**Background**
An online toy brand wants a wheeled soccer robot kit for children of about eight and up: a footballer figure that drives by radio and kicks a ball. It is one form of a 3-in-1 set; the handset and the other two forms are separate jobs. It ships by parcel, and broken drives and wrong wiring are the brand's usual causes of returns.

**Goals**
- Drive at 0.25 m/s or more on a smooth floor, cross a rug and turn on the spot.
- Roll the brand's 30 mm, 5 g ball at least 1 m, and be ready again within 2 s.
- Stop hard without falling on its face.
- Have a head and arms that the child can pose.
- Survive a held wheel, and being pushed along by hand, switched on or off.

**Constraints**
- Size when built, arms down: at most 160 mm wide, 140 mm deep and 220 mm high. Mass with cells: at most 550 g.
- Supply: three AA cells (IEC R6), 4.5 V, behind a cover that opens only with a tool and can't lose its fastener.
- Loads: 11 N inward on a hand, 30 N down on the head, 30 N rearward on the kicking face near the floor, and 67 N up on one wheel for 10 s.
- The buyer finishes the kit with a screwdriver, without soldering or gluing. No wrongly fitted plug may damage anything.
- Volume: 100,000 a year. Factory cost: at most 12 dollars without handset and cells.
- The maker is a toy moulder with hand assembly. The tooling budget allows moving side cores in one mould only.

---

**1. What the drives must do**

At 490 g the robot weighs 4.8 N. I take a fifth of that as resistance on a rug, so each 60 mm wheel needs 4.8 × 0.2 × 0.03 / 2 = 0.014 N m. The ball needs speed, which a slow geared shaft doesn't have. The hard cases are misuse: a stalled wheel, a forced wheel, and a hand leaning on the toy.

**2. Wheel motors in the torso, kicker in the base**

Motors beside the wheels would be the obvious layout. But a size 130 motor with its gear train takes about 43 mm of the base's 61 mm inside width, and the train's plate nearly fills the base in side view. The kicker's drive needs that room. A base for three trains would have to grow well beyond this one, so the two wheel drives go into the torso.

That puts each output shaft 57.4 mm above its wheel axis. Two gears alone at 28:18 would need an upper gear 70 mm across, on a torso about 41 mm deep. An idler between them keeps the upper gear at a pitch diameter of 31.5 mm. Side gear, idler and wheel gear have 28, 28 and 18 teeth of module 1.125.

**3. One gear train, used three times**

The cost limit rules out a special gearmotor for each job. All three drives use the same 4.5 V brushed motor, pinion and compound gears:
- Reduction: (32/10)³ × 36/10 = 118 in the gearbox, and 118 × 18/28 = 76 at the wheel.
- Stalled wheel torque: 0.0015 × 76 × 0.62 × 0.85 = 0.06 N m. I allow 40% of it for running, 0.024 N m, against the 0.014 needed.
- Free speed: 8,600 / 76 = 113 rpm, or 0.36 m/s.

One 3.2:1 stage fewer would leave less than 0.01 N m for running, too little for the rug. Acetal gears turn directly on 2 mm steel pins; at these loads ball bearings would only add cost.

**4. A clutch before the fine teeth**

A forced wheel drives the train backwards. So each side gear sits on a cup and locks into its rim by 18 dogs, pressed by a spring of 1.8 N/mm squeezed 4.5 mm, about 8 N. On 45-degree flanks at 12 mm radius that gives 0.10 N m before friction. With silicone grease I estimate slip at 0.14 to 0.24 N m. That lies above the stalled 0.11, but only just below the 0.26 that I estimate for the fine teeth. Two estimates so close don't show that the teeth are protected: slip and tooth strength must both be measured before release, and the spring made softer if they meet. Dry dogs would hold too much, so the grease is part of the design.

**5. A kick from a spring, cocked by a cam**

A plate driven straight from the gear shaft turns at 73 rpm. At ball height, 20 mm below the pivot, that is 0.15 m/s, enough for a few centimetres of roll. A spring stores the work instead:
- It pulls 2.4 N cocked and 1.2 N released, over 10.9 mm, which gives about 19 mJ.
- Its arm of 27.7 mm gives 0.066 N m on the lever, or 2.3 N square to its tail. The cam's tip slides along the tail's flat underside and presses square to it, with up to 2.4 N where the arm is a little shorter. Even with friction at a coefficient of 0.2, acetal on acetal, the cam needs no more than 2.4 N × 1.02 × 14.6 mm = 0.036 N m. The motor gives 0.11 stalled.
- The cam holds the plate cocked for 130 degrees of its turn, and a small second lobe closes a home switch, so the plate waits ready.

The plate swings 30 degrees about a 2.5 mm steel rod. Two saddles carry the rod beside the lever, and a moulded post stops the lever.

**6. Staying upright with a high body**

The three cells go on the back, where they balance the kicker. The mass centre lies 5.2 mm behind the axle and 89 mm high. The rear roller, 52 mm back, therefore carries only a tenth of the weight, and the foam treads get the rest.

The price is a small margin forward: atan(5.2/89) = 3.3 degrees. A skid 1.2 mm above the floor, some 42 mm ahead of the axle, catches a nod at under 2 degrees, and the robot falls back. The skid's nose is also the kick plate's back stop, so a push on the scoop goes into the base and not into the lever.

But most rugs are thicker than 1.2 mm, and their edge stops skid and plate. Both must sit higher, as must the roller's leg, which clears the floor by only 1.7 mm and needs a larger roller to rise, and the mass centre must lie further back; how far has to be worked out from the thickest rug the brand has in mind, and it costs the treads some grip.

**7. Where hands press and pull**

- **Wheel.** It runs on its acetal gear as a bush, over a hollow ABS stub. At the stub's weakest section, 67 N × 13.3 mm = 0.89 N m gives about 14 MPa. The axle only keeps the wheel on.
- **Arm.** 11 N at 59 mm is 0.65 N m, about 26 MPa in the 6.5 mm acetal peg. An O-ring squeezed from 2 to 1.6 mm holds the pose. The arm turns all round, so there is no stop to break, and its snap should let go at about 20 N.
- **Head.** It turns 30 degrees each way on the neck, held by squeezed foam. Under load its shell lands on the neck's plate after 0.3 mm.

**8. Power, leads and wrong plugs**

The main board sits in the back pack, in front of the cells. Two-core leads run to each wheel motor and to the eyes; four cores run to the kick motor and its switch. Sockets have two, three, four and five ways, so no plug of one function fits another's socket squarely. A smaller plug might still be forced off-centre into a wider socket. The eyes' three-way socket is wired only at its outer two pins against that. A three-way supply plug in the kick socket could put the cells, unfused, across a motor pin and a pin of the home switch. So the supply has the five-way connector: its plug goes in 10.9 mm wide, and the widest other socket, the kicker's, opens only 8.9 mm. The eyes' plug can still bridge the same two pins, though only through the eyes' resistors, and that needs a test. A wheel's plug forced into the middle of the kick socket bridges pins 2 and 3 through just its motor, 4.5 / 0.6 = 7.5 ohms. So pin 2 is the kick motor's switched side and pin 3 is ground, which keeps 4.5 V off the controller's input; that too needs a test. The two wheel plugs can be swapped; the robot then steers wrongly but takes no harm. Cable ties behind notches take the pull on the leads to the drives and the head.

Pushed at 1 m/s, the wheel motors would feed back about 12 V, so a 5.6 V Zener diode loads them until the treads skid or the clutches slip. That serves a robot switched off. Switched on, the cells lie on the same rail below 5.6 V and would be charged, which primary cells must not be; the board still needs a block against that. The controller rests a motor for 5 s after 1 s above 0.4 A.

**9. Making 100,000 a year**

- **Shells, gear plates, wheels, frames, neck, trim, reflector and ball:** moulded ABS, mostly with 1.3 to 2 mm walls and 0.6 degrees of draft. Housings part at a seam, so their screw bosses lie along the pull.
- **Gears, clutches, cam, lever, pegs, axles and roller:** moulded acetal, for sliding and snapping.
- **Visor:** moulded clear polycarbonate.
- **Kick plate:** moulded ABS, from the one mould with side cores, for the rod's two seats.
- **Treads and neck pad:** die-cut self-adhesive foam.
- **Rod and roller pin:** steel wire, cut, chamfered, knurled and nickel plated.
- **Springs:** coiled spring steel. **Contacts:** stamped brass, nickel plated. **Boards:** FR4.
- **Bought:** motors, gear pins, screws, nuts, O-rings, switches, connectors, LEDs, cable ties and cells.

One side frame serves both sides, which saves a mould.

**10. Assembly and service**

At the factory:
1. Solder the leads to the motors and the home switch. Lay the kick drive into the left base half. Close the kicker round its plate, lever and rod and hang it in; add cam, spring and roller, and close the base.
2. Build both torso drives with shoulder pegs and neck. Close the torso, add the covers, then the greased clutches and side gears.
3. Solder the boards and the cell springs, fit the contacts, solder on the leads of eyes and cells, tie those of the eyes, stick on the treads and the neck pad, and weld the ball.

By the buyer:
1. Plug the torso through the waist band into the base and drive four screws.
2. Screw on the side frames with their axles, then the idlers, add the wheel gears and snap on the wheels.
3. Screw visor, reflector and eye board into the head's front, add ears and crest, and close the head round the neck.
4. Mount tray, board and battery box, and plug in the leads.
5. Insert the cells, close the door, screw the arms' halves together and push the arms on.

The door's screw stays captive in its lip. Wheels and arms come off by hand; the kicker comes out once the base is opened.

**11. Check against the brief**

| Target | Verdict |
|---|---|
| Size when built | Met, against 160, 220 and 140: 139 wide, 196 high; 111 deep cocked, 125 with the plate thrown |
| Mass | To be tested; 490 g is an estimate |
| Speed and rug | Speed to be tested, 0.36 m/s free; rug not met yet: 0.024 N m against 0.014, but skid and plate catch on its edge |
| Turning on the spot | Met on a smooth floor: separate wheel drives; the roller slides sideways. Even at a friction coefficient of 1, roller and treads resist with 0.48 × 52 + 4.3 × 3.4 = 40 N mm; the wheels give 2 × 0.8 × 53.8 = 86 |
| Ball rolls 1 m | To be tested; 19 mJ available |
| Ready within 2 s | To be tested; one cam turn takes 0.8 s free, about 1 s loaded, and the cam needs at most a third of the motor's stalled torque |
| Hard stop | To be tested; it nods onto the skid |
| Posable head and arms | Met: the head turns 30 degrees each way, the arms all round; an O-ring's 0.06 N m would carry 100 g at the fist, more than an arm weighs |
| Held or pushed wheels | Pushed while switched on: not met yet, as the board lacks the block against charging the cells. Held, or pushed while switched off: to be tested; depends on the clutch grease |
| 11 N on hand, 30 N on head | To be tested |
| 30 N on kicking face | To be tested; the estimated margin for a lasting push is only 1.25 |
| 67 N on one wheel, 10 s | To be tested; I expect the base to yield near 85 N, and to bear only about 43 N as a lasting load; if 10 s leaves it bent, its wall under the side frame must be thicker |
| Three AA cells, 4.5 V; tool-only cover, captive screw | Met: three in series; the screw's 2.5 mm thread can't drop through the lip's 2.2 mm hole |
| Finished with a screwdriver | Met with the factory modules above |
| Wrong plugs | To be tested with the eyes' plug, and then a wheel's, forced into the kick socket; the supply's plug is too wide for any other socket, and swapped wheel plugs only upset the steering |
| Side cores in one mould | Met |
| Cost | Not costed; served by the shared trains, plain bearings and common side frame. A priced parts list must be held against the 12 dollars before moulds are ordered |
| 100,000 a year | Not shown; cavities and cycle times have to be worked out, first for the compound gears, 900,000 a year |

**12. The rug edge and the cells' block are still open**

The model that follows doesn't yet have the changes to ground clearance and balance, nor the board's block against charging the cells. They hold up its release, because targets of the brief hang on them.

The pin gates in the compound gears, cam gear and roller must tear off below their faces. The first shots have to show that.

design.py (build123d, millimetres) builds the pieces and their assembly, and ends with product, the parts list, where each made piece names the folder of its shop programs. Its other words: bodies: what moves as one, the first standing still; joins: how the copies of a body hold; joints: a tree, each at 0 in the pose drawn; stops: copies that meet at the end of a range; couples: gears, screws, belts and cables; followers: pushed along until they touch; rolls: how it runs on the floor; springs: their two ends; cables: drawn only; order: each copy with the way it comes from, and how far; show: about six seconds of the product at work; set: formed after fitting; along: threaded on before the wire is fixed; beside: lies by the product; yearly: how many are made in a year; spec: the ratings, loads, sizes and flows of such a product; drives: what moves each axis; tools: tool points with their payload. Part 1 of 4:

FILE: design.py
"""Footballer form of a 3-in-1 robot kit: two geared wheel drives in the torso, a cam-and-spring kicker in the base.

Every moulding is drawn as it lies in its mould: sketches in (u, v), the pull along w.
Pieces that part left and right have (u, v, w) = (y, z, x); those that part front and back (x, z, -y).
"""

import functools
import math

from build123d import *


# Mouldings
WALL = 1.5
DRAFT = 0.6
FIT = 0.1  # between pieces that lie against each other
RUN = 0.2  # on the diameter of a running fit
TIGHT = 0.04  # on the diameter of a seat in ABS for a knurled rod
GRIP = 0.1  # on the diameter of a seat in acetal for a knurled shaft
LEAD_IN = 0.3
GATE_WELL, GATE_SUNK = 2, 0.5  # keeps a pin gate's vestige under a face that runs past another piece

# Tapping screws 2.3
SCREW, PILOT, CLEAR, HEAD_ROOM, BOSS, TUBE = 2.3, 1.8, 2.5, 4.7, 4.6, 7.0
SEAT, SPIGOT, THREAD_DEPTH = 2.6, 1.0, 6.5  # of a screw across a seam

# Motor, size 130 (FA-130 sizes, with the short shaft)
CAN_D, CAN_FLATS, CAN_LENGTH, TAIL_D, TAIL, NOSE_D, NOSE = 20.1, 15.1, 25, 10, 2.3, 6.15, 1.7
SHAFT_D, SHAFT, SHAFT_TAIL, SHAFT_ROOM, MOTOR_PLAY = 2, 8, 1.3, 3, 0.2
TAG_PITCH, TAG_HEIGHT, TAG_FROM_FACE = 7, 2, 23.5

# Gear train, the same for both wheels and the kicker: (32/10)^3 x 36/10 = 118
FINE, PINION_TEETH, WHEEL_TEETH, OUTPUT_TEETH, SHIFT = 0.5, 10, 32, 36, 0.3
STAGE, LAST_STAGE = FINE * (PINION_TEETH + WHEEL_TEETH) / 2, FINE * (PINION_TEETH + OUTPUT_TEETH) / 2
FACE, COMPOUND, OUTPUT_FACE, PINION_FACE, END_PLAY = 2, 5.6, 3, 4, 0.2
PIN_D, PIN_LENGTH = 2, 14
COMPOUND_GATE = (4, 0)
# Its levels, from the motor's face outward
PINION_AT, PIN_AT, GEARS_AT, OUTPUT_AT, TRAIN_DEPTH = 1.8, 0.8, (7.3, 4.8, 2.3), 9.8, 14.2
INNER_JOURNAL, OUTER_JOURNAL, SHANK, CORE_PIN, KEY_FLATS = 4.8, 7, 5.6, 2.8, 4.6
JOURNAL_AT, TIP_ROOM = (0.5, 3), 0.4
THRUST_AT = OUTPUT_AT + OUTPUT_FACE + END_PLAY
CRADLE_WIDTH, CRADLE_DEPTH = 7.4, 10

# Open gears at the sides
COARSE, SIDE_TEETH, HUB_TEETH = 1.125, 28, 18
GEAR_X, GEAR_FACE, DRUM_X, DRUM_D = 40.7, 5.2, 32.2, 31.6
SQUARE_FROM, SQUARE_TO = 31.4, 35.6  # the output gear's end
IDLER_X, IDLER_HUB, IDLER_POST, HEXAGON = (41.4, 45.2), (34.8, 43), 5, 12.4
IDLER_RING = (22.6, 25.4, 1)  # on its inner face: bore, outside, height

# Slip clutch in each side gear's drum, its dogs and rim under silicone grease: it holds the stalled motor's 0.11 N m and lets go at 0.14 to 0.24, under the 0.26 that the fine teeth bear
CLUTCH_D, CLUTCH_X, CLUTCH_HUB, CLUTCH_POST, CLUTCH_SEAT = 25.6, 33, 8.6, 4.6, 43.4
DOGS, DOG_HEIGHT, DOG_TOP = 18, 0.8, 1.2  # flanks of 45 degrees
CLUTCH_SPRING_D, CLUTCH_SPRING_WIRE, CLUTCH_SPRING_COILS, CLUTCH_SPRING, CLUTCH_SPRING_FREE = 6.8, 0.6, 3, 5, 9.5  # 1.8 N/mm, 8 N

# Wheels
WHEEL_R, TREAD, WHEEL_X, WHEEL_WIDTH = 30, 1.5, 47, 13.6
PADS, FIRST_RIB, ZIGZAG, RIB_WIDTH, RIB_HEIGHT = 6, 31, 2.6, 1.3, 1.1
DISH_D, DISH_FLOOR, RING_D, RING_TO, GROOVE_D, FIRST_MARK = 28.6, 49.3, 17.2, 56.3, 40, 58
AXLE_D, SNAP_D, BARB, AXLE_HEAD, AXLE_CATCH, AXLE_PRONG = 6, 5.2, 0.4, 8.6, 52.7, 10
STUB_D, STUB_TO = 9.2, 50.9  # the side frame's stub, on which a wheel runs
AXLE = (0, WHEEL_R)
IDLER = (0, WHEEL_R + COARSE * (SIDE_TEETH + HUB_TEETH) / 2)
OUTPUT = (0, IDLER[1] + COARSE * SIDE_TEETH)
ROLLER_D, ROLLER_WIDTH, ROLLER_PIN = 10, 4, 9
ROLLER, ROLLER_GATE = (52, ROLLER_D / 2), (2.7, 0)

# Torso
TORSO = [(-20, 73.5, 1), (14.8, 73.5, 1), (14.8, 129.2, 2), (6, 137.3, 2), (-25.8, 137.3, 4), (-25.8, 77.5, 1.5)]
TORSO_BACK, TORSO_TOP, TORSO_BOTTOM = TORSO[1][0], TORSO[3][1], TORSO[0][1]
COVER_X, COVER_KNEE, STRIP_WIDE, STRIP_NARROW, STRIP_WAIST = 31, 27.2, 8, 5, (85.5, 88, 125, 127.5)
SCALLOP = (87.5, 90.5, 112.5, 115.5)
COVER_SCREW, COVER_SEAT = (-15, 126), 26
SHOULDER, PEG_D = (0, 127), 6.5
PEG_JOURNAL, PEG_FLANGE, PEG_THRUST = 4, 8.6, 26.4
TORSO_MOTOR_X, BACK_WALL = 13.6, 2
RING_CORD, RING_GAP = 2, 1.6  # an O-ring, squeezed between peg and gear plate, holds each arm with 0.06 N m
GEARBOX_X = TORSO_MOTOR_X + TRAIN_DEPTH + WALL
TORSO_TURNS = {1: (180, 95, 45, 78), -1: (180, 95, 45, -60)}  # from each gear to the next, output first
TORSO_SCREWS, TORSO_PLATE_SCREWS = [(-20.2, 109.5), (9.6, 126), (0, 67)], [(-17.5, 118), (8.4, 106), (9.1, 79.3)]
TORSO_PLATE = [(-16, 76.95, 4), (11.4, 76.95, 2), (11.4, 81.4, 1.5), (9.4, 82.8, 1), (9.4, 102, 1), (11.2, 103.4, 1.5), (11.2, 108.4, 1.5), (9.4, 109.8, 1), (9.4, 119.5, 2),
               (4.6, 121.5, 1.5), (4.6, 131.5, 3), (-5, 131.5, 3), (-20.8, 121, 2), (-20.8, 114.5, 1.5), (-16, 113.6, 1.5)]
FOOT_X, FOOT_Y, FOOT_BOTTOM = 14, (-10.6, 14.1), 53.7  # the torso plugs into the base by this foot
FOOT_SCREWS, FOOT_SEAT = [(-7.6, 56), (11.2, 56)], FOOT_X + 1.6  # from each side
NUTS_Z, NUT_FLATS, NUT_HEIGHT = (87.6, 114.6), 5.5, 2.4  # ISO 4032 M3
NUT_AT = TORSO_BACK - 1.2 - NUT_HEIGHT

# Waist and base
BELT = [(-30.7, -12.5, 3), (-14, -24.5, 30), (14, -24.5, 30), (30.7, -12.5, 3), (30.7, 11, 3), (22, 16, 5), (-22, 16, 5), (-30.7, 11, 3)]
BELT_BOTTOM, BELT_TOP, BUCKLE_X, BUCKLE_Y = 62, 71, 7, -26.2
BASE_FRONT, BASE_TOP, BASE_BOTTOM, BASE_X = -21.2, 60, 21.5, 32
BASE = [(BASE_FRONT, BASE_BOTTOM, 2.5), (37, BASE_BOTTOM, 4), (37, BASE_TOP, 6), (BASE_FRONT, BASE_TOP, 4)]
CHEEK_X, CHEEK_BACK, CHEEK_BOTTOM, CHEEK_FACET = 37.5, -10.8, 43.2, -16.2
LEG, LEG_X = [(27, 24, 1), (47.5, 1.7, 3), (56.5, 1.7, 3.4), (55, 13, 4), (35, 34, 1)], 4.6
SKID_FRONT, SKID_GAP = -44.5, 1.2  # it catches the robot when it nods, and its nose is the kick plate's back stop
SKID = [(SKID_FRONT, SKID_GAP, 2), (-35, SKID_GAP, 6), (11.8, 26, 1), (-9.5, 26, 1), (SKID_FRONT, 6, 2)]
BASE_SCREWS, BASE_PLATE_SCREWS = [(32, 55), (28.6, 26.2), (45, 14), (-31, 8.5)], [(-1.5, 49.4), (28.5, 34)]
BASE_PLATE = [(-16.5, 23.8, 2), (22, 23.8, 2), (26, 30.8, 1.5), (32, 31, 2), (32, 49.6, 2), (27, 52, 1), (26.5, 54.4, 1), (16.6, 54.4, 0.6),
              (16.2, 52.1, 1), (-9, 52.1, 3), (-16.5, 44, 3)]
BASE_MOTOR_X = BASE_X - WALL - TRAIN_DEPTH
HOOK_X, HOOK_Z, HOOK_REACH = (9, 14), (28.5, 40), 2  # the kicker hangs in the base by these
FRAME_Y, FRAME_Z, FRAME_X, SOCKET_Z = 10.5, (23, 63.5), 39, (57.7, 61.5)
FRAME_SCREWS, FRAME_SEAT = [(-5.8, 47.5), (5.8, 47.5)], 37
FRAME_RIB_Y, FRAME_RIB_Z, FRAME_RIB_X = (6.9, 8.3), (31.5, 53), 34.5  # on the base, under each side frame: they spread its screws' pull

# Kicker
PIVOT, KICK, KICK_BACK, ROD_D, ROD_CHAMFER = (-45.6, 35), 30, -2, 2.5, 0.3
KICKER_BACK, DECK_FRONT, DECK_TOP, KICKER_FLOOR = BASE_FRONT - 0.2, -38.2, 47.5, 25.5
BRACKET_X, BRACKET_TIP, PIVOT_BOSS_D, PIVOT_BOSS_X = (34.3, 44.5), -53.5, 7.5, 46.5
BULKHEAD_FRONT, BULKHEAD_X, BULKHEAD_TOP, TOWER_X, TOWER_FRONT, SLOT_TOP = -26.8, 33.7, 58.5, 6.5, -30.7, 56.5
STUD_Y, STUD_D, STUD_HEIGHT = -28, 3.4, 0.6  # on each bracket's side
SADDLE_X = (3.5, 5.5)  # the rod bears here, on both sides of the lever
KICKER_SCREWS, KICKER_PEGS, PEG_BOTTOM = [(x, y) for s in (1, -1) for x, y in ((s * 39.4, -37), (s * 15, -31.5))], [(28, -27), (-28, -27)], 18
PLATE = [(-26.5, -33, 1.5), (26.5, -33, 1.5), (32.5, -22, 2), (32.5, 8.5, 2), (23.5, 19, 1.5), (-23.5, 19, 1.5), (-32.5, 8.5, 2), (-32.5, -22, 2)]
PLATE_FACE, PLATE_WALL, SCOOP = 4, 2, [(-21, 4), (-29, 7.6), (-34, 6.2)]
BLOCK, BLOCK_FACE, CATCH_V = (13.5, -11, 8.5), 5.6, (10.4, 12.2)
LEVER_WIDTH, LEVER_HUB, LEVER_TOE, TAIL_REACH, TAIL_DROP, LEVER_PAD_X = 3.2, 5.6, 13, 29, 1.2, 7.6
CAM, CAM_R, CAM_X, CAM_WIDTH, CAM_HUB = (-9.5, 38.5), 14.6, 3.4, 4, 8.2
CAM_DWELL, CAM_DROP, CAM_PARKED = 130, 136, 60  # degrees: for which it holds the lever cocked; at which it lets go; that it stands before this
CAM_ANGLE = CAM_DROP + CAM_PARKED
CAM_ROOT = 14  # degrees by which its flank and its step spread toward the hub
HOME_R, HOME_RAMP, HOME_LAND = 5.2, 40, (34, 140)  # its small lobe closes the home switch 10 degrees into the dwell, and the motor coasts 45 to 80 more
HOME_SWITCH, HOME_GAP, HOME_HOLES, PLUNGER_D, PLUNGER_TRAVEL = (12.8, 6.5, 5.8), 1.3, (6.5, 1.4), 3, (-0.6, 1.3)
HOME_AT = (CAM[0], CAM[1] - HOME_R - HOME_GAP - HOME_SWITCH[1])
HOME_SCREW, HOME_PEG = ((HOME_AT[0] + s * HOME_HOLES[0] / 2, HOME_AT[1] + HOME_HOLES[1]) for s in (-1, 1))
KICK_TURNS, KICK_LEAD_Z, LEVER_WAY_TOP = (-25, 48, -37, 65), 37.5, 55
SPRING_PIN, SPRING_POST, POST_D = (-20.4, 51), (13, 27), 2.4
KICK_SPRING_D, KICK_SPRING_WIRE, KICK_SPRING_COILS = 4.5, 0.4, 34  # 0.11 N/mm, 2.4 N cocked, 19 mJ a kick
KICK_SPRING_HOOK = KICK_SPRING_D - KICK_SPRING_WIRE
KICK_SPRING_FREE = round((KICK_SPRING_COILS + 1) * KICK_SPRING_WIRE + 2 * KICK_SPRING_HOOK, 1)
BALL_D, BALL_WALL, BALL_AT, SHOT = 30, 1.9, (16, -66), 150

# Back pack: three IEC R6 (AA) cells and the main board
PACK = [(-24, 73, 1.5), (24, 73, 1.5), (28, 79, 1.5), (28, 141, 1.5), (23, 149, 1.5), (-23, 149, 1.5), (-28, 141, 1.5), (-28, 79, 1.5)]
PACK_FRONT, PACK_SEAM, PACK_KNEE, PACK_BACK, PACK_CHAMFER = 17, 22, 39.5, 42.5, 4.5
CELL_D, CELL_LENGTH, CELL_PITCH, CELL_Y = 14.3, 50.3, 14.8, 35
BAY_X, BAY_Z, BAY_FLOOR, WELL_X, WELL_Z = 22.3, (75.2, 132.5), 27.7, 20.3, 134
CONTACT, CONTACT_GAP, CONTACT_WIDTH, CONTACT_TOP = 0.4, 1, 12, 38.2
DIMPLE_D, DIMPLE, CONTACT_TAIL, TAIL_BENT, TAIL_SLOT = 3.4, 0.5, 3, 2.8, 1.1
NUB_GAP, NUB_RIB = 6.4, (2, 1.2)  # ribs that admit an IEC R6 plus nub, 5.5 across and 1 high, but not a minus end
MARK, MARK_STROKE, MARK_Z = 5, 1, (85, 122)  # plus and minus in the bay's floor
CELL_SPRING_D, CELL_SPRING_WIRE, CELL_SPRING_COILS, CELL_SPRING_FREE = 5.5, 0.45, 3, 8
CELL_SPRING = BAY_Z[1] - BAY_Z[0] - 2 * (CONTACT + CONTACT_GAP) - DIMPLE - CELL_LENGTH
DOOR_SCREW, DOOR_BOSS, DOOR_LIP, DOOR_CLEAR = (0, 70.6), 8.6, 2.2, 2.8  # the screw's thread is driven through the door's lip once, and then cannot fall out
DOOR_NUT_AT, DOOR_NUT, DOOR_THREAD = 36.5, (2.5, 5, 2), (4.8, 8)  # ISO 4032 M2.5: thread, flats, height; the screw's thread, from its head
DOOR_LUG_X, DOOR_LUG_Z, DOOR_LUG_UNDER, DOOR_SLIDE = 17.4, (135.2, 138), 40.5, 2.4  # the door's two tongues slide under these
PACK_SCREWS = [(x, z) for x in (-CELL_PITCH / 2, CELL_PITCH / 2) for z in (94, 124)]
BOARD, BOARD_X, BOARD_Z, BOARD_Y = 1.6, 21, (89, 146), 21.2
SOCKETS_X, SOCKET_AT, SWITCH_Z = (-9.6, -16.6), 142.7, 142.6  # right wheel, left wheel
EYE_SOCKET = (13.1, SOCKET_AT)  # three ways with only the outer two wired, so that no motor's plug reaches both poles
KICK_SOCKET, SUPPLY_SOCKET, SOCKET_PITCH = (11.9, 137), (-11.1, 136.8), 2  # four ways and five, so that the supply's plug is too wide for any other socket; it passes between the switch and the door's lug
SWITCH, SWITCH_KNOB, SWITCH_PITCH, SWITCH_HOLE, SWITCH_THROW = (12.7, 6.7, 6.4), (3.9, 5), 4.7, 1.6, 1.1  # SS-12D10
TIE_BORE, TIE_STRAP, TIE_HEAD = 2.8, (2.5, 1), (4.5, 3.6, 3.8)

# Neck and head
NECK_X, NECK_Y, NECK_Z, NECK_LEG = 16.5, (-19.3, 6.5), (139, 142.9), 6.9
NECK_SHANK, NECK_POST, NECK_COLLAR, COLLAR_Z, NECK_LUG = 5.5, 9, 11.2, (146.6, 149.8), 11
NECK_LUG_WIDTH, NECK_PAD, NECK_PAD_GAP = 4.4, (8, 5, 3), 2.2  # a squeezed foam pad holds the head where it is turned
HEAD_Y, HEAD_Z, HEAD_X, HEAD_HALF, HEAD_FRONT, HEAD_BACK, HEAD_TURN, HEAD_SWING = -4, 166.6, 31, 23.4, 21, 16, 21, 30
CROWN_X, CROWN_RISE, CREST_X, CREST_Y, CREST_FLOOR, CREST_TOP = 20.5, 1.5, 15.5, (-15.2, 12), 18.8, 25.9
BUTTON_X, BUTTON_Y, BUTTON_TOP = 6.3, 5.2, 29.2
EYE_V, EYE_X, VISOR_X, VISOR_HALF, VISOR_R, VISOR_TOP = -1.2, 17.3, 27, 12.6, 72, 21.2
VISOR_SEAT, EYE_FACE, EYE_D, EYE_BOARD_AT = 10.5, 13.8, 15.8, 3.4
VISOR_SCREWS, EYE_SCREWS = [(0, 14.6), (0, -17.1)], [(-5, EYE_V), (5, EYE_V)]
HEAD_SCREWS = [(s * u, v) for s in (1, -1) for u, v in ((21.5, 14.6), (16, -18.8))]
EAR_V, EAR_D, EAR_X, EAR_TO, CAP_D, CAP_RISE, FIN_TOP, FIN_LEAN = -5.4, 22, 31.4, 37, 16, 2.4, 22, 13
HOOK_LEG, HOOK_FOOT, HOOK_WIDTH, TRIM_BOSS, TRIM_FLOOR = 4.6, 5.8, 7.2, 3.8, 1.3  # of ears and crest

# Arms, about the shoulder, w from their seam
ARM_X, ARM_INNER, ARM_BOSS = 57.8, 13.5, 16
PAULDRON = [(-10.8, -12.5, 1.5), (10.8, -12.5, 1.5), (14.5, 13.3, 12.4), (-14.5, 13.3, 12.4)]
PAULDRON_ROWS = [(0, 1), (2.8, 0.975), (5.6, 0.91), (8.2, 0.8), (10, 0.66), (11.1, 0.5), (11.6, 0.34)]
UPPER_ARM, ELBOW, FOREARM_DROP, FOREARM_R = 9.2, (4, -34), 22, 11.4
FIST = [(28, -8.4, 1), (40.5, -7.6, 2), (45.3, -2.5, 6), (44.6, 10.2, 8.5), (28, 9.4, 1)]
FIST_SCREW, SHOULDER_SCREW = (38, 2.5), (6.3, 5.4)
PEG_SOCKET, PEG_FLATS, PEG_KEY, PEG_CATCH, PRONG_FLATS = 10, 5, 7, 56.8, 4


def polar(r, angle, about=(0, 0)):
    return about[0] + r * math.cos(math.radians(angle)), about[1] + r * math.sin(math.radians(angle))


def outline(corners, inset=0.0):
    """A face through corners (u, v) or (u, v, radius), anticlockwise, with its edges moved in by inset (one number, or one for each edge)."""
    count = len(corners)
    moves = inset if isinstance(inset, (list, tuple)) else [inset] * count
    points = [Vector(*c[:2]) for c in corners]
    ways = [(points[(k + 1) % count] - points[k]).normalized() for k in range(count)]
    ends = []
    for k, corner in enumerate(corners):
        a, b = ways[k - 1], ways[k]
        sine = a.cross(b).Z
        point = points[k] + (b * moves[k - 1] - a * moves[k]) / sine
        radius = max(corner[2] - math.copysign(min(moves[k - 1], moves[k]), sine) * (min(moves[k - 1], moves[k]) > 0), 0.4) if corner[2:] and corner[2] else 0
        half = math.acos(a.dot(b)) / 2
        middle = point + (b - a).normalized() * radius * (1 / math.cos(half) - 1)
        ends.append((point - a * radius * math.tan(half), middle, point + b * radius * math.tan(half), radius))
    edges = []
    for k, (first, middle, last, radius) in enumerate(ends):
        edges += [Edge.make_three_point_arc(first, middle, last)] if radius else []
        edges.append(Edge.make_line(last, ends[(k + 1) % count][0]))
    return Face(Wire(edges))


def rect(u0, u1, v0, v1, radius=0):
    return outline([(u0, v0, radius), (u1, v0, radius), (u1, v1, radius), (u0, v1, radius)])


def polygon(points):
    return Face(Wire.make_polygon([tuple(p) for p in points]))


def regular(count, flats, turn=0):
    return polygon(polar(flats / 2 / math.cos(math.pi / count), turn + 360 * (k + 0.5) / count) for k in range(count))


def disc(d, at=(0, 0)):
    return Pos(*at) * Face(Wire.make_circle(d / 2))


def oval(half_u, half_v, power, v=0):
    """Between an ellipse (power 2) and a rectangle."""
    turns = [polar(1, k * 7.5 - 90) for k in range(48)]
    reach = [(abs(c) ** power + abs(s) ** power) ** (-1 / power) for c, s in turns]
    return Face(Wire([Edge.make_spline([(half_u * c * r, v + half_v * s * r) for (c, s), r in zip(turns, reach)], periodic=True)]))


def prism(face, w0, w1, lean=DRAFT):
    """The face extruded from w0 to w1, narrowing by the draft."""
    solid = Solid.extrude(Pos(0, 0, w0) * face, (0, 0, w1 - w0))
    walls = [f for f in solid.faces() if abs(f.normal_at().Z) < 0.5]
    return solid.draft(walls, Plane((0, 0, w0), z_dir=(0, 0, w1 - w0)), lean) if lean else solid


def across(face, plane, start, end):
    """A profile on that plane, extruded square to the pull."""
    return plane * prism(face, start, end, 0)


def lofted(*levels, ruled=True):
    """Through faces at heights: (w, face), (w, face), ..."""
    return Solid.make_loft([Pos(0, 0, w) * face.outer_wire() for w, face in levels], ruled)


def turned(profile, at=(0, 0)):
    """A profile of (radius, w) turned about the pull."""
    return Pos(*at) * Solid.revolve(Plane.XZ * (profile if isinstance(profile, Face) else polygon(profile)), 360, Axis.Z)


def lying(profile, angle=360):
    """A profile of (u, radius) turned about u."""
    return Solid.revolve(profile if isinstance(profile, Face) else polygon(profile), angle, Axis.X)


def taper(length):
    return abs(length) * math.tan(math.radians(DRAFT))


def pins(spots, d, root, tip):
    """Bosses, or the pins that core holes: d across at the tip and wider toward the root."""
    return [turned([(0, root), (d / 2 + taper(tip - root), root), (d / 2, tip), (0, tip)], at) for at in spots]


def pilots(spots, mouth, floor):
    return pins(spots, PILOT - 2 * taper(floor - mouth), mouth, floor)


def rounds(spots, d, w0, w1):
    """Short seats, without draft."""
    return [prism(disc(d, at), w0, w1, 0) for at in spots]


def lead_ins(spots, d, mouth, way):
    """Chamfers at the mouths of bores that run that way along the pull."""
    return [turned([(0, mouth - way * FIT), (d / 2 + LEAD_IN + FIT, mouth - way * FIT), (d / 2 - FIT, mouth + way * (LEAD_IN + FIT)), (0, mouth + way * (LEAD_IN + FIT))], at) for at in spots]


def rounded(solid, radius, w):
    """The solid with its edges at the height w rounded."""
    return solid.fillet(radius, [e for e in solid.edges() if abs(e.bounding_box().min.Z - w) + abs(e.bounding_box().max.Z - w) < 0.01])


def cut(*shapes):
    for shape in shapes:
        add(shape, mode=Mode.SUBTRACT)


def seam_screws(spots, top, threaded):
    """Holes in the tubes that meet at a seam: a pilot in a spigot on one side, a socket and a counterbore on the other."""
    if threaded:
        add([turned([(0, -SPIGOT), (BOSS / 2 - LEAD_IN, -SPIGOT), (BOSS / 2, LEAD_IN - SPIGOT), (BOSS / 2, 0.5), (0, 0.5)], at) for at in spots])
        cut(pilots(spots, -SPIGOT, THREAD_DEPTH))
    else:
        cut(rounds(spots, BOSS + FIT, -1, SPIGOT + FIT), rounds(spots, CLEAR, 0, SEAT + 1), pins(spots, HEAD_ROOM, top, SEAT))


def handed(part, side):
    return part if side > 0 else mirror(part, Plane.XY)


def teeth(module, count, shift=0.0):
    """Involute spur teeth of 20 degrees, one of them on +u, each a tenth of the module thin."""
    pressure, pitch = math.radians(20), module * count / 2
    base, tip, root = pitch * math.cos(pressure), pitch + module * (1 + shift - 0.15 * (shift > 0)), pitch - module * (1.25 - shift)
    involute = lambda angle: math.tan(angle) - angle
    half = lambda r: math.degrees((math.pi / 2 + 2 * shift * math.tan(pressure) - 0.1) / count + involute(pressure) - involute(math.acos(min(base / r, 1))))
    low, edges = max(base, root), []
    for at in (360 * k / count for k in range(count)):
        for side in (-1, 1):
            edges.append(Edge.make_three_point_arc(*(polar(r, at + side * half(r)) for r in (low, 0.55 * low + 0.45 * tip, tip))))
            edges += [Edge.make_line(polar(root, at + side * half(low)), polar(low, at + side * half(low)))] if low > root else []
        edges.append(Edge.make_line(polar(tip, at - half(tip)), polar(tip, at + half(tip))))
        edges.append(Edge.make_line(polar(root, at + half(low)), polar(root, at + 360 / count - half(low))))
    return Face(Wire(edges))


def train(output, turns):
    """Where the output gear, the three compound gears and the motor stand."""
    spots = [output]
    for distance, turn in zip((LAST_STAGE, STAGE, STAGE, STAGE), turns):
        spots.append(polar(distance, turn, spots[-1]))
    return spots


def meshed(angle, count, other, turn):
    """The angle of a gear of other teeth that lies toward turn from one of count teeth at angle."""
    return turn + 180 + 180 / other - (angle - turn) * count / other


TORSO_TRAINS = {side: train(OUTPUT, turns) for side, turns in TORSO_TURNS.items()}
KICK_TRAIN = train(CAM, KICK_TURNS)


# ---------------------------------------------------------------- gear trains


def make_pinion():
    with BuildPart() as part:
        extrude(teeth(FINE, PINION_TEETH, SHIFT), PINION_FACE, dir=(0, 0, 1))
        cut(turned([(0, 0), (SHAFT_D / 2 + 0.15, 0), ((SHAFT_D - GRIP) / 2, 0.4), ((SHAFT_D - GRIP) / 2, PINION_FACE), (0, PINION_FACE)]))
    return part.part


def make_compound_gear():
    with BuildPart() as part:
        extrude(teeth(FINE, WHEEL_TEETH, -SHIFT), FACE, dir=(0, 0, 1))
        extrude(teeth(FINE, PINION_TEETH, SHIFT), COMPOUND, dir=(0, 0, 1))
        cut(turned([(0, 0), (PIN_D / 2 + 0.4, 0), ((PIN_D + RUN) / 2, 0.3), ((PIN_D + RUN) / 2, COMPOUND), (0, COMPOUND)]))
        cut(pins([COMPOUND_GATE], GATE_WELL, -FIT, GATE_SUNK))
    return part.part


def key_end(sides, root, tip):
    """A driving square or hexagon with a lead-in."""
    way = math.copysign(0.4, tip - root)
    return lofted((root, regular(sides, KEY_FLATS + 2 * taper(tip - root))), (tip - way, regular(sides, KEY_FLATS)), (tip, regular(sides, KEY_FLATS - 0.6)))


def key_socket(sides, mouth, floor):
    way = math.copysign(0.4, floor - mouth)
    wide = KEY_FLATS + FIT + 2 * taper(floor - mouth)
    return lofted((mouth, regular(sides, wide + 0.5)), (mouth + way, regular(sides, wide)), (floor, regular(sides, KEY_FLATS + FIT)))


def make_output_gear():
    """w from the motor's face. It runs in the gear plate and the gearbox wall, and its square drives the clutch."""
    (end, seat), root, tip = JOURNAL_AT, SQUARE_FROM - TORSO_MOTOR_X, SQUARE_TO - TORSO_MOTOR_X
    with BuildPart() as part:
        extrude(Pos(0, 0, OUTPUT_AT) * teeth(FINE, OUTPUT_TEETH, -SHIFT), OUTPUT_FACE, dir=(0, 0, 1))
        add(pins([(0, 0)], SHANK - 0.2, OUTPUT_AT, seat + END_PLAY))
        add(turned([(0, end), (INNER_JOURNAL / 2 - 0.2, end), (INNER_JOURNAL / 2, end + LEAD_IN), (INNER_JOURNAL / 2, seat + 0.5), (0, seat + 0.5)]))
        add(pins([(0, 0)], OUTER_JOURNAL - 0.1, OUTPUT_AT + OUTPUT_FACE, root))
        add(key_end(4, root, tip))
        cut(pins([(0, 0)], CORE_PIN - 0.3, 0, tip - 8), pilots([(0, 0)], tip, tip - 8))
    return part.part


CAM_KEY_TO, CAM_GEAR_END, CAM_GEAR_GATE = CAM_X + 5.1 - BASE_MOTOR_X, TRAIN_DEPTH + 0.2, (2.1, 0)


def make_cam_gear():
    """w from the motor's face. Its shaft comes back through the gear plate and drives the cam by a hexagon."""
    end = CAM_GEAR_END
    with BuildPart() as part:
        extrude(Pos(0, 0, OUTPUT_AT) * teeth(FINE, OUTPUT_TEETH, -SHIFT), OUTPUT_FACE, dir=(0, 0, 1))
        add(pins([(0, 0)], SHANK, OUTPUT_AT, -FIT))
        add(turned([(0, OUTPUT_AT + 1), (SHANK / 2, OUTPUT_AT + 1), (SHANK / 2, end - 0.3), (SHANK / 2 - 0.3, end), (0, end)]))
        add(key_end(6, -FIT, CAM_KEY_TO))
        cut(pins([(0, 0)], CORE_PIN - 0.2, end, 0.5), pilots([(0, 0)], CAM_KEY_TO, 0.5))
        cut(prism(rect(0, SHANK, -GATE_WELL / 2, GATE_WELL / 2), end + FIT, end - GATE_SUNK))
    return part.part


def gear_plate(corners, spots, screws, journal, seat=WALL):
    """Closes a train, with bosses for its pins, and carries the motor. w from the motor's face; the output's bearing reaches to seat."""
    output, *gears, motor = spots
    add(prism(outline(corners), 0, WALL, 2))
    for at, level in zip(gears, GEARS_AT):
        add(pins([at], 4.05, 1, level - END_PLAY))
        cut(pins([at], PIN_D + 0.04, level, PIN_AT - FIT))
    for at, neighbour, level, lower in zip(gears, gears[1:], GEARS_AT, GEARS_AT[1:]):  # a boss is open where the next gear's teeth pass it
        toward = math.degrees(math.atan2(neighbour[1] - at[1], neighbour[0] - at[0]))
        cut(Pos(*at) * Rot(0, 0, toward) * prism(rect(0.5, 3, -3, 3), level, lower - TIP_ROOM))
    if seat > WALL:
        add(pins([output], journal + 2.8, 1, seat))
    for side in (1, -1):
        inner = motor[1] + side * (CAN_FLATS + FIT) / 2
        add(prism(rect(motor[0] - CRADLE_WIDTH / 2, motor[0] + CRADLE_WIDTH / 2, *sorted((inner, inner + side * 1.3))), 0.5, -CRADLE_DEPTH))
    cut(rounds([motor], NOSE_D + FIT, -0.1, 2), rounds([output], journal + RUN, -0.1, seat + 0.5), rounds(screws, CLEAR, -0.1, 2))
    cut(lead_ins([motor], NOSE_D + FIT, 0, 1), lead_ins([output], journal + RUN, seat, -1))


def torso_gear_plate(side):
    with BuildPart() as part:
        gear_plate(TORSO_PLATE, TORSO_TRAINS[side], TORSO_PLATE_SCREWS, INNER_JOURNAL, JOURNAL_AT[1])
        tail = TORSO_TRAINS[-side][-1:]  # of the other side's motor
        cut(rounds(tail, TAIL_D + 0.6, -FIT, CAN_LENGTH + TAIL + MOTOR_PLAY - 2 * TORSO_MOTOR_X), rounds(tail, SHAFT_ROOM, -FIT, 2))
        add(pins([SHOULDER], PEG_JOURNAL + 2.8, 0.5, -TORSO_MOTOR_X))  # meets the other plate's tube, so that the two friction rings press against each other
        cut(rounds([SHOULDER], PEG_JOURNAL + RUN, -1, 2), pins([SHOULDER], PEG_JOURNAL + RUN, -TORSO_MOTOR_X - FIT, -1))
    return handed(part.part, side)


def make_left_gear_plate():
    return torso_gear_plate(1)


def make_right_gear_plate():
    return torso_gear_plate(-1)


def make_kick_gear_plate():
    with BuildPart() as part:
        gear_plate(BASE_PLATE, KICK_TRAIN, BASE_PLATE_SCREWS, SHANK + 0.05)
        add(pins([SPRING_POST], 4.4, 0.5, 1.2 - BASE_MOTOR_X))  # the kick spring's post
        add(pins([SPRING_POST], POST_D - 0.1, 2 - BASE_MOTOR_X, -3.5 - BASE_MOTOR_X))
        cut(pins([SPRING_POST], 2, WALL, 3 - BASE_MOTOR_X))
        add(pins([polar(5.5, KICK_TURNS[0] + turn, CAM) for turn in (110, -90)], 2.4, 1, OUTPUT_AT - END_PLAY))  # take the cam gear's end play
        add(pins([HOME_SCREW], BOSS, 1, 8) + pins([HOME_PEG], SCREW - FIT, 0.5, -3))  # carry the home switch
        cut(pilots([HOME_SCREW], 0, 7))
    return part.part


def train_bosses(spots, screws, face):
    """Takes the bosses of a train out of a housing's room; face is where the motor's face lies."""
    wall = face + TRAIN_DEPTH + 1
    for at, level in zip(spots[1:4], GEARS_AT):
        cut(pins([at], 4.2, wall, face + level + COMPOUND + END_PLAY))
    cut(pins(screws, BOSS, wall, face + WALL), pins(spots[:1], OUTER_JOURNAL + 3, wall, face + THRUST_AT))


def train_holes(spots, screws, face):
    for at, level in zip(spots[1:4], GEARS_AT):
        cut(pins([at], PIN_D + 0.04, face + level + COMPOUND, face + PIN_AT + PIN_LENGTH + FIT))
    cut(pilots(screws, face + WALL, face + TRAIN_DEPTH - 1))


def make_motor():
    """Size 130: can, end bell, bushes and two solder tags."""
    with BuildPart() as part:
        with BuildSketch():
            Circle(CAN_D / 2)
            Rectangle(CAN_D, CAN_FLATS, mode=Mode.INTERSECT)
        extrude(amount=-CAN_LENGTH)
        add(rounds([(0, 0)], TAIL_D, -CAN_LENGTH - TAIL, -1) + rounds([(0, 0)], NOSE_D, -1, NOSE))
        with Locations(*((s * TAG_PITCH / 2, CAN_FLATS / 2, -TAG_FROM_FACE) for s in (1, -1))):
            Box(1.5, 2 * TAG_HEIGHT, 0.4)
        cut(rounds([(0, 0)], SHAFT_D + 0.04, -CAN_LENGTH - TAIL, NOSE))
    return part.part


def make_motor_rotor():
    end = -CAN_LENGTH - TAIL - SHAFT_TAIL
    with BuildPart() as part:
        add(turned([(0, end), (SHAFT_D / 2, end), (SHAFT_D / 2, SHAFT - 0.2), (SHAFT_D / 2 - 0.2, SHAFT), (0, SHAFT)]))
    return part.part


# ---------------------------------------------------------------- open gears and wheels

GEAR_TO = GEAR_X + GEAR_FACE
GEAR_WEB, SPRING_FLOOR = GEAR_TO - WALL, CLUTCH_SEAT - CLUTCH_SPRING
HUB_FLOOR = STUB_TO + END_PLAY


def dogs(play):
    """The radial ribs under the side gear's web, or with play the grooves that they lie in.."""
    half = DOG_TOP / 2 + play
    section = polygon([(-half, -DOG_HEIGHT - play), (half, -DOG_HEIGHT - play), (half + DOG_HEIGHT + play + FIT, FIT), (-half - DOG_HEIGHT - play - FIT, FIT)])
    return [Pos(0, 0, GEAR_WEB) * Rot(0, 0, 360 * k / DOGS) * across(section, Plane.YZ, CLUTCH_D / 2 - 2.4, CLUTCH_D / 2 + 0.6) for k in range(DOGS)]


def make_side_gear():
    """It rides on the clutch, which the spring in its well presses it against; overloaded, it lifts over the dogs."""
    bore = (CLUTCH_D + RUN) / 2
    with BuildPart() as part:
        extrude(Pos(0, 0, GEAR_X) * teeth(COARSE, SIDE_TEETH), GEAR_FACE, dir=(0, 0, 1))
        add(rounded(prism(disc(DRUM_D), GEAR_X, DRUM_X, 1), 0.5, DRUM_X))
        cut(turned([(0, DRUM_X), (DRUM_D / 2 - 1.6, DRUM_X), (DRUM_D / 2 - 1.8, GEAR_X - 2), (bore, GEAR_X - 0.5), (bore - 0.05, GEAR_WEB), (0, GEAR_WEB)]))
        add(dogs(0))
        add(pins([(0, 0)], CLUTCH_SPRING_D + 3.2, GEAR_TO - 1, SPRING_FLOOR - 1.3))
        cut(pins([(0, 0)], CLUTCH_SPRING_D + 0.6, GEAR_TO, SPRING_FLOOR), rounds([(0, 0)], CLUTCH_POST + 0.4, SQUARE_TO, GEAR_TO))
    return part.part


def make_clutch():
    """A cup on the output gear's square, with grooves in its rim."""
    top = SQUARE_TO + 1.3
    with BuildPart() as part:
        add(prism(disc(CLUTCH_D + 0.1), CLUTCH_X, GEAR_WEB))
        cut(prism(disc(CLUTCH_D - 3.2), GEAR_WEB + 1, CLUTCH_X + WALL), dogs(0.02))
        add(pins([(0, 0)], CLUTCH_HUB, CLUTCH_X + 1, top) + pins([(0, 0)], CLUTCH_HUB, CLUTCH_X + 1, SQUARE_FROM + FIT))
        add(pins([(0, 0)], CLUTCH_POST, top - 1, CLUTCH_SEAT))
        cut(key_socket(4, SQUARE_FROM + FIT, SQUARE_TO), pins([(0, 0)], CLEAR, SQUARE_TO - 1, CLUTCH_SEAT + FIT))
    return part.part


def make_clutch_spring():
    return coil(CLUTCH_SPRING_D, CLUTCH_SPRING_WIRE, CLUTCH_SPRING)


def make_idler():
    """Its teeth are narrower than the side gear's, to clear that gear's drum and the wheel; its long hub keeps it from wobbling."""
    with BuildPart() as part:
        extrude(Pos(0, 0, IDLER_X[0]) * teeth(COARSE, SIDE_TEETH), IDLER_X[1] - IDLER_X[0], dir=(0, 0, 1))
        cut(pins([(0, 0)], COARSE * SIDE_TEETH - 6, GEAR_TO, IDLER_HUB[1]))
        bore, outside, height = IDLER_RING
        add(turned([(bore / 2, IDLER_X[0]), (bore / 2 + FIT, IDLER_X[0] - height), (outside / 2 - FIT, IDLER_X[0] - height), (outside / 2, IDLER_X[0])]))
        add(pins([(0, 0)], IDLER_POST + 2.8, IDLER_X[0] + 1, IDLER_HUB[0]))
        cut(pins([(0, 0)], IDLER_POST + RUN, IDLER_HUB[0] - FIT, IDLER_HUB[1]), lead_ins([(0, 0)], IDLER_POST + RUN, IDLER_HUB[0], 1))
    return part.part


def make_wheel_gear():
    """It is also the wheel's bush: its bore follows the stub's taper, and its hexagon fills the wheel's hub."""
    with BuildPart() as part:
        extrude(Pos(0, 0, GEAR_X) * teeth(COARSE, HUB_TEETH), GEAR_FACE, dir=(0, 0, 1))
        add(prism(regular(6, HEXAGON), GEAR_TO, HUB_FLOOR - FIT))
        with BuildPart(mode=Mode.SUBTRACT):
            add(pins([(0, 0)], COARSE * HUB_TEETH - 5.4, GEAR_X, GEAR_WEB))
            cut(pins([(0, 0)], STUB_D + 3, GEAR_TO, GEAR_X))
        cut(pins([(0, 0)], STUB_D + RUN, GEAR_X, HUB_FLOOR), lead_ins([(0, 0)], STUB_D + RUN + 2 * taper(HUB_FLOOR - GEAR_X), GEAR_X, 1))
    return part.part


RIM_R, WHEEL_MIDDLE, WHEEL_TO = WHEEL_R - TREAD, WHEEL_X + WHEEL_WIDTH / 2, WHEEL_X + WHEEL_WIDTH


def zigzag(width, lean=0.0):
    """The line that parts two tread pads, on the plane that touches the rim at +u."""
    end, bend, b = WHEEL_WIDTH / 2 + 0.5, 0.2 * width, width / 2
    half = [(b - ZIGZAG - lean, -end), (b - ZIGZAG, -ZIGZAG - bend), (b + ZIGZAG, ZIGZAG - bend), (b + ZIGZAG - lean, end)]
    return polygon([*half, *((-t, -w) for t, w in half)])


def barrel(radius):
    """A drum as wide as the wheel, with draft to both sides."""
    edge = radius - 0.13
    return turned([(0, WHEEL_X), (edge, WHEEL_X), (radius, WHEEL_MIDDLE), (edge, WHEEL_TO), (0, WHEEL_TO)])


def make_wheel():
    marks = [FIRST_MARK + 120 * k for k in range(3)]
    side, top = ZIGZAG + RIB_WIDTH / 2, ZIGZAG - 0.2 * RIB_WIDTH
    land = across(polygon([(-0.4, -0.4), (side, -0.4), (side, top), (top, top)]), Plane.YZ, RIM_R - 1, WHEEL_R) & prism(disc(2 * RIM_R + 0.22), 3, -1, 1)  # draft under the rib's slant
    rib = Pos(0, 0, WHEEL_MIDDLE) * across(zigzag(RIB_WIDTH, 0.08), Plane.YZ, RIM_R - 1, WHEEL_R + 1) & barrel(RIM_R + RIB_HEIGHT)
    rib += [Pos(0, 0, WHEEL_MIDDLE) * turn * land for turn in (Rot(0, 0, 0), Rot(180, 0, 0))]
    with BuildPart() as part:
        add(barrel(RIM_R))
        add([Rot(0, 0, FIRST_RIB + 360 * k / PADS) * rib for k in range(PADS)])
        with BuildPart(mode=Mode.SUBTRACT):
            add(prism(disc(2 * RIM_R - 3.1), WHEEL_X - 1, WHEEL_TO - 1.6, 1.2))
            cut(prism(disc(DISH_D + 3.1), WHEEL_TO, DISH_FLOOR, 1.2))
        add(pins([(0, 0)], RING_D, DISH_FLOOR + 0.5, GEAR_TO + FIT))
        with BuildPart(mode=Mode.SUBTRACT):
            add(prism(disc(DISH_D), WHEEL_TO, DISH_FLOOR + WALL, 1.2))
            cut(prism(disc(RING_D), RING_TO, DISH_FLOOR - 1, -1.2), [Rot(0, 0, a) * prism(rect(RING_D / 2 - 1, DISH_D, -0.7, 0.7), DISH_FLOOR, RING_TO - 1.5, 1.2) for a in marks])
        cut(prism(disc(RING_D - 2.4), RING_TO, AXLE_CATCH - FIT, 1.2), prism(regular(6, HEXAGON + 0.04), GEAR_TO, HUB_FLOOR))
        cut(rounds([(0, 0)], SNAP_D + 0.06, HUB_FLOOR - 1, AXLE_CATCH), lead_ins([(0, 0)], SNAP_D + 0.06, HUB_FLOOR, 1))
        with BuildSketch(Plane.XY.offset(WHEEL_TO)):
            Circle(GROOVE_D / 2 + 0.25)
            Circle(GROOVE_D / 2 - 0.25, mode=Mode.SUBTRACT)
            with PolarLocations(GROOVE_D / 2 - 1.7, 3, FIRST_MARK):
                Rectangle(6, 1)
            with PolarLocations(GROOVE_D / 2 + 1.3, 3, FIRST_MARK):
                Rectangle(1, 4.4)
        extrude(amount=-0.35, mode=Mode.SUBTRACT)
    return part.part


PAD_WIDTH, PAD_GAP = WHEEL_WIDTH - 0.4, RIB_WIDTH + 0.4


def make_tread_pad():
    """Self-adhesive EVA foam, as it lies on the rim between two ribs."""
    with BuildPart() as part:
        with BuildSketch(Plane.XZ.rotated((0, 0, -10))):
            with Locations((WHEEL_R - TREAD / 2, 0)):
                Rectangle(TREAD, PAD_WIDTH)
        revolve(axis=Axis.Z, revolution_arc=360 / PADS + 20)
        cut([Rot(0, 0, a) * across(zigzag(PAD_GAP), Plane.YZ, RIM_R - 2, WHEEL_R + 1) for a in (0, 360 / PADS)])
        add(part.part.solids().sort_by(SortBy.VOLUME)[-1], mode=Mode.REPLACE)
    return part.part


def both_ways(face, depth, web=0.0):
    """Steel that comes in from above and below, and leaves a web or meets in the middle."""
    return [prism(face, s * web / 2, s * depth, -1) for s in (1, -1)]


def flats(start, end, height):
    """Takes a lying pin down to that height along the pull."""
    return [prism(rect(start, end, -5, 5), s * height / 2, s * 6, -1) for s in (1, -1)]


def make_axle():
    """u along x. It turns in the side frame's stub and only keeps the wheel on, which snaps over it at about 10 N and pulls off at about 20."""
    start, end = BASE_X + END_PLAY, BASE_X + END_PLAY + WALL
    r, root, tip = SNAP_D / 2, AXLE_CATCH - AXLE_PRONG, AXLE_CATCH + 3
    profile = [(root - 1, AXLE_D / 2), (root - 0.4, r), (AXLE_CATCH - 0.05, r), (AXLE_CATCH + 0.35, r + BARB), (AXLE_CATCH + 0.8, r + BARB), (tip, r - 0.7), (tip + 0.06, 0)]
    slot = outline([(root, -0.75, 0.6), (tip + 1, -0.95), (tip + 1, 0.95), (root, 0.75, 0.6)])
    with BuildPart() as part:
        add(lying([(start, 0), (start + 0.1, AXLE_HEAD / 2), (end - 0.05, AXLE_HEAD / 2), (end, AXLE_D / 2), *profile]))
        cut(both_ways(slot, 5), both_ways(rect(end + 0.3, root - 1.5, -1, 1, 0.5), 5, 1.6), flats(AXLE_CATCH - 0.3, AXLE_CATCH + 4, 4))
    return part.part


def make_side_frame():
    """Carries a wheel, on a hollow stub, and its idler. The same piece serves both sides, so its socket looks forward on one and back on the other."""
    corners = [(-FRAME_Y, FRAME_Z[0], 5), (FRAME_Y, FRAME_Z[0], 5), (FRAME_Y, FRAME_Z[1], 1.6), (-FRAME_Y, FRAME_Z[1], 1.6)]
    floor, tip, thrust = IDLER_HUB[0] - END_PLAY, IDLER_HUB[1] + END_PLAY, BASE_X + WALL + 2 * END_PLAY
    with BuildPart() as part:
        add(rounded(prism(outline(corners), BASE_X, FRAME_X), 0.6, FRAME_X))
        with BuildPart(mode=Mode.SUBTRACT):
            add(prism(outline(corners, WALL), BASE_X - 1, FRAME_X - WALL))
            cut(pins([AXLE], STUB_D + 0.4, FRAME_X, thrust), pins(FRAME_SCREWS, TUBE + 0.4, FRAME_X, FRAME_SEAT - 2.3))
            cut(prism(rect(-0.65, 0.65, FRAME_Z[0], IDLER[1]), FRAME_X, thrust + 0.3), prism(rect(-FRAME_Y, FRAME_Y, AXLE[1] - 0.65, AXLE[1] + 0.65), FRAME_X, thrust + 0.3))  # ribs to the stub
            cut([prism(rect(y - 0.6, y + 0.6, FRAME_Z[0], z - BOSS / 2 - 0.3), FRAME_X, BASE_X + END_PLAY) for y, z in FRAME_SCREWS])
            cut(pins([IDLER], IDLER_POST + 6.2, FRAME_X, floor - WALL), prism(rect(-1.8, 1.8, IDLER[1], FRAME_Z[1]), FRAME_X, floor - 1))
        cut(pins([IDLER], IDLER_POST + 3.6, FRAME_X + 1, floor))
        add(pins([AXLE], STUB_D + 2.4, FRAME_X - 1, GEAR_X - END_PLAY))
        add(rounded(pins([AXLE], STUB_D, FRAME_X, STUB_TO)[0], LEAD_IN, STUB_TO))
        add(pins([IDLER], IDLER_POST, floor - 0.5, tip))
        cut(pins([AXLE], AXLE_D + RUN, BASE_X, STUB_TO + FIT), pilots([IDLER], tip, floor - WALL - FIT))
        cut(pins(FRAME_SCREWS, HEAD_ROOM, FRAME_X + 1, FRAME_SEAT), rounds(FRAME_SCREWS, CLEAR, BASE_X, FRAME_X), rounds(FRAME_SCREWS, BOSS + FIT, BASE_X, FRAME_SEAT - 1.3))
        cut(prism(rect(FRAME_Y - 3, FRAME_Y + 1, *SOCKET_Z), BASE_X - 1, FRAME_X - WALL - 0.2))
    return part.part


def rod(d, length):
    with BuildPart() as part:
        Cylinder(d / 2, length)
        chamfer(part.edges().filter_by(GeomType.CIRCLE), ROD_CHAMFER)
    return part.part


def make_roller():
    with BuildPart() as part:
        add(turned(outline([(0, 0), (ROLLER_D / 2, 0, 1.2), (ROLLER_D / 2, ROLLER_WIDTH, 1.2), (0, ROLLER_WIDTH)])))
        cut(turned([(2.1, 0), (ROLLER_D / 2 - 1.4, 0), (ROLLER_D / 2 - 1.6, ROLLER_WIDTH - WALL), (2.3, ROLLER_WIDTH - WALL)]))
        cut(turned([(0, 0), (PIN_D / 2 + 0.2, 0), ((PIN_D - GRIP) / 2, 0.5), ((PIN_D - GRIP) / 2, ROLLER_WIDTH), (0, ROLLER_WIDTH)]))
        cut(pins([ROLLER_GATE], GATE_WELL, ROLLER_WIDTH + FIT, ROLLER_WIDTH - GATE_SUNK))
    return part.part


def make_roller_pin():
    """Knurled under the roller."""
    return rod(PIN_D, ROLLER_PIN)


# ---------------------------------------------------------------- torso


def torso(front, top, bottom, back):
    return outline(TORSO, [bottom, back, top if top < 3.5 else top - 1.8, top, front, (front + bottom) * 0.6 if front > 3.6 else front])


def strip_waist(gap):
    """Where the chest covers reach in over the orange strip, as (z, w)."""
    a, b, c, d = STRIP_WAIST
    return [(a - gap, STRIP_WIDE), (b - gap, STRIP_NARROW - gap), (c + gap, STRIP_NARROW - gap), (d + gap, STRIP_WIDE)]

def gearbox_half(side):
    """Half of the orange gearbox: its rim is the strip that shows between the chest covers."""
    spots, low, skin, knee = TORSO_TRAINS[side], TORSO_PLATE_SCREWS[2], WALL + FIT, 25.8
    foot = lambda top: [(FOOT_Y[0], FOOT_BOTTOM, 2), (FOOT_Y[1], FOOT_BOTTOM, 2), (FOOT_Y[1], top), (FOOT_Y[0], top)]
    with BuildPart() as part:
        add(prism(torso(-0.2, -0.1, 0, 0.4), 0, STRIP_WIDE - FIT))
        cut(across(polygon(strip_waist(FIT)), Plane.YZ, -30, -23))
        add(lofted((0, torso(skin, skin, skin, 0)), (knee, torso(skin + 0.3, skin + 0.3, skin + 0.3, 0.3)), (GEARBOX_X, torso(7.3, 5.6, 4.2, 0.8))))
        add(rounded(prism(outline(foot(TORSO_BOTTOM + 3)), 0, FOOT_X), LEAD_IN, FOOT_X))
        with BuildPart(mode=Mode.SUBTRACT):  # the room inside
            add(lofted((-1, torso(3.1, 3.1, 3.1, BACK_WALL)), (knee - 0.8, torso(3.4, 3.4, 3.4, BACK_WALL + 0.3)), (GEARBOX_X - WALL, torso(8.1, 6.5, 4.9, BACK_WALL + 0.7))))
            add(prism(outline(foot(TORSO_BOTTOM + 6.5), WALL), -1, FOOT_X - WALL))
            cut(pins(FOOT_SCREWS, BOSS, FOOT_X, FOOT_X - 8.5))
            train_bosses(spots, TORSO_PLATE_SCREWS, TORSO_MOTOR_X)
            cut(prism(rect(low[0] - 2, low[0] + 2, TORSO_BOTTOM, low[1]), GEARBOX_X, TORSO_MOTOR_X + WALL + 0.3))
            cut(pins(TORSO_SCREWS, TUBE, GEARBOX_X, 0), prism(rect(TORSO_SCREWS[1][0], TORSO_BACK, TORSO_SCREWS[1][1] - 1.6, TORSO_SCREWS[1][1] + 1.6), GEARBOX_X, 0.3))
            cut(pins([COVER_SCREW], TUBE + 3, GEARBOX_X, COVER_SEAT - 2.9), pins([COVER_SCREW], BOSS, COVER_SEAT, COVER_SEAT - 9))
            cut(pins([SHOULDER], PEG_D + 3.4, GEARBOX_X, PEG_THRUST))
            cut([prism(rect(NUT_AT - 1.1, TORSO_BACK + 1, z - 4.2, z + 4.2), -1.5, GEARBOX_X, -DRAFT) for z in NUTS_Z])
        train_holes(spots, TORSO_PLATE_SCREWS, TORSO_MOTOR_X)
        cut(rounds([OUTPUT], OUTER_JOURNAL + RUN, GEARBOX_X - 4, GEARBOX_X), rounds([SHOULDER], PEG_D + RUN, PEG_THRUST - 1, GEARBOX_X))
        cut(lead_ins([OUTPUT], OUTER_JOURNAL + RUN, TORSO_MOTOR_X + THRUST_AT, 1), lead_ins([SHOULDER], PEG_D + RUN, PEG_THRUST, 1))
        cut(pins([COVER_SCREW], TUBE + 0.4, GEARBOX_X + 1, COVER_SEAT - WALL), pilots([COVER_SCREW], COVER_SEAT - WALL, COVER_SEAT - 9))
        seam_screws(TORSO_SCREWS, GEARBOX_X + 1, side > 0)
        cut(pilots(FOOT_SCREWS, FOOT_X, FOOT_X - 7.2))
        if side > 0:
            cut(pins(TORSO_SCREWS, HEAD_ROOM - 0.4, GEARBOX_X + 1, THREAD_DEPTH - 0.1))
        for z in NUTS_Z:  # pockets for the back pack's nuts
            cut(prism(rect(NUT_AT - 0.15, NUT_AT + NUT_HEIGHT + 0.02, z - NUT_FLATS / 2 - 0.1, z + NUT_FLATS / 2 + 0.1), -1, 3.3))
            cut(prism(rect(NUT_AT + 0.3, TORSO_BACK + 2, z - 2.8, z + 2.8), 4.8, GEARBOX_X + 1, -DRAFT))
            cut(Pos(0, z) * lying([(TORSO_BACK - 7, 0), (TORSO_BACK - 7, 1.65), (TORSO_BACK + 1, 1.65), (TORSO_BACK + 1, 0)]))
        cut(prism(rect(NECK_Y[0] - 0.2, NECK_Y[1] - 2.3, TORSO_TOP - 4, TORSO_TOP + 1), -1, NECK_SHANK + FIT))
        cut(prism(rect(TORSO_BACK - 4.4, TORSO_BACK + 1, TORSO_BOTTOM - 1, TORSO_BOTTOM + 5.4), -1, 2))  # the motor leads leave here
    return handed(part.part, side)


def make_left_gearbox_half():
    return gearbox_half(1)


def make_right_gearbox_half():
    return gearbox_half(-1)


def chest_cover(side):
    back, inner = 1.2, GEARBOX_X + 0.15
    a, b, c, d = SCALLOP
    front = TORSO[4][0]
    facet = lambda z, depth: Pos(0, z) * (Plane.XZ * polygon([(front - 1 + depth, COVER_KNEE - 1.2 - depth * 0.9), (front + 5.6 + depth * 2.3, COVER_X + 1), (front - 2, COVER_X + 1)]))
    with BuildPart() as part:
        add(lofted((STRIP_NARROW - 1, torso(0, 0, 0, back)), (COVER_KNEE - 0.5, torso(0.27, 0.27, 0.27, back + 0.27)), (COVER_KNEE + 0.3, torso(0.62, 0.65, 0.55, back + 0.33)),
                   (COVER_X - 0.25, torso(4.3, 4.9, 3.2, back + 0.7)), (COVER_X, torso(5.1, 5.7, 3.9, back + 1))))
        cut(Solid.make_loft([facet(z, depth).outer_wire() for z, depth in ((a, -0.2), (b, 0.7), (c, 0.7), (d, -0.2))], True))
        cut(lofted((0, torso(1.45, 1.45, 1.45, -2)), (25.9, torso(1.75, 1.75, 1.75, -2)), (inner, torso(7.2, 5.5, 4.1, -2))))
        cut(across(polygon([(60, 0), (150, 0), (150, STRIP_WIDE), *strip_waist(0)[::-1], (60, STRIP_WIDE)]), Plane.YZ, -30, 20))
        cut(prism(rect(FOOT_Y[0] - 0.3, TORSO_BACK + 1, BELT_TOP, TORSO_BOTTOM + 4), 0, FOOT_X + 0.2))  # round the torso's foot
        add(prism(rect(-19.6, -17.6, BELT_TOP + FIT, TORSO_BOTTOM + 1), STRIP_WIDE, 13.5))  # foot on the waist band
        add(prism(rect(TORSO_BACK - 4, TORSO_BACK - 0.4, 106, 116), inner, COVER_X - 0.2, 5))  # tab at the back edge
        cut([prism(rect(3.5, TORSO_BACK, z - 0.4, z + 0.4), COVER_X + 1, COVER_X - 0.35, 5) for z in (105.3, 116.7, 121)])
        add(pins([COVER_SCREW], TUBE + 0.1, inner + 0.5, COVER_SEAT - WALL))
        cut(pins([COVER_SCREW], HEAD_ROOM, COVER_X + 1, COVER_SEAT), rounds([COVER_SCREW], CLEAR, COVER_SEAT - 2, COVER_X))
        cut(rounds([OUTPUT], OUTER_JOURNAL + 0.8, inner - 1, COVER_X + 1), rounds([SHOULDER], PEG_D + 0.4, inner - 1, COVER_X + 1))
    return handed(part.part, side)


def make_left_chest_cover():
    return chest_cover(1)


def make_right_chest_cover():
    return chest_cover(-1)
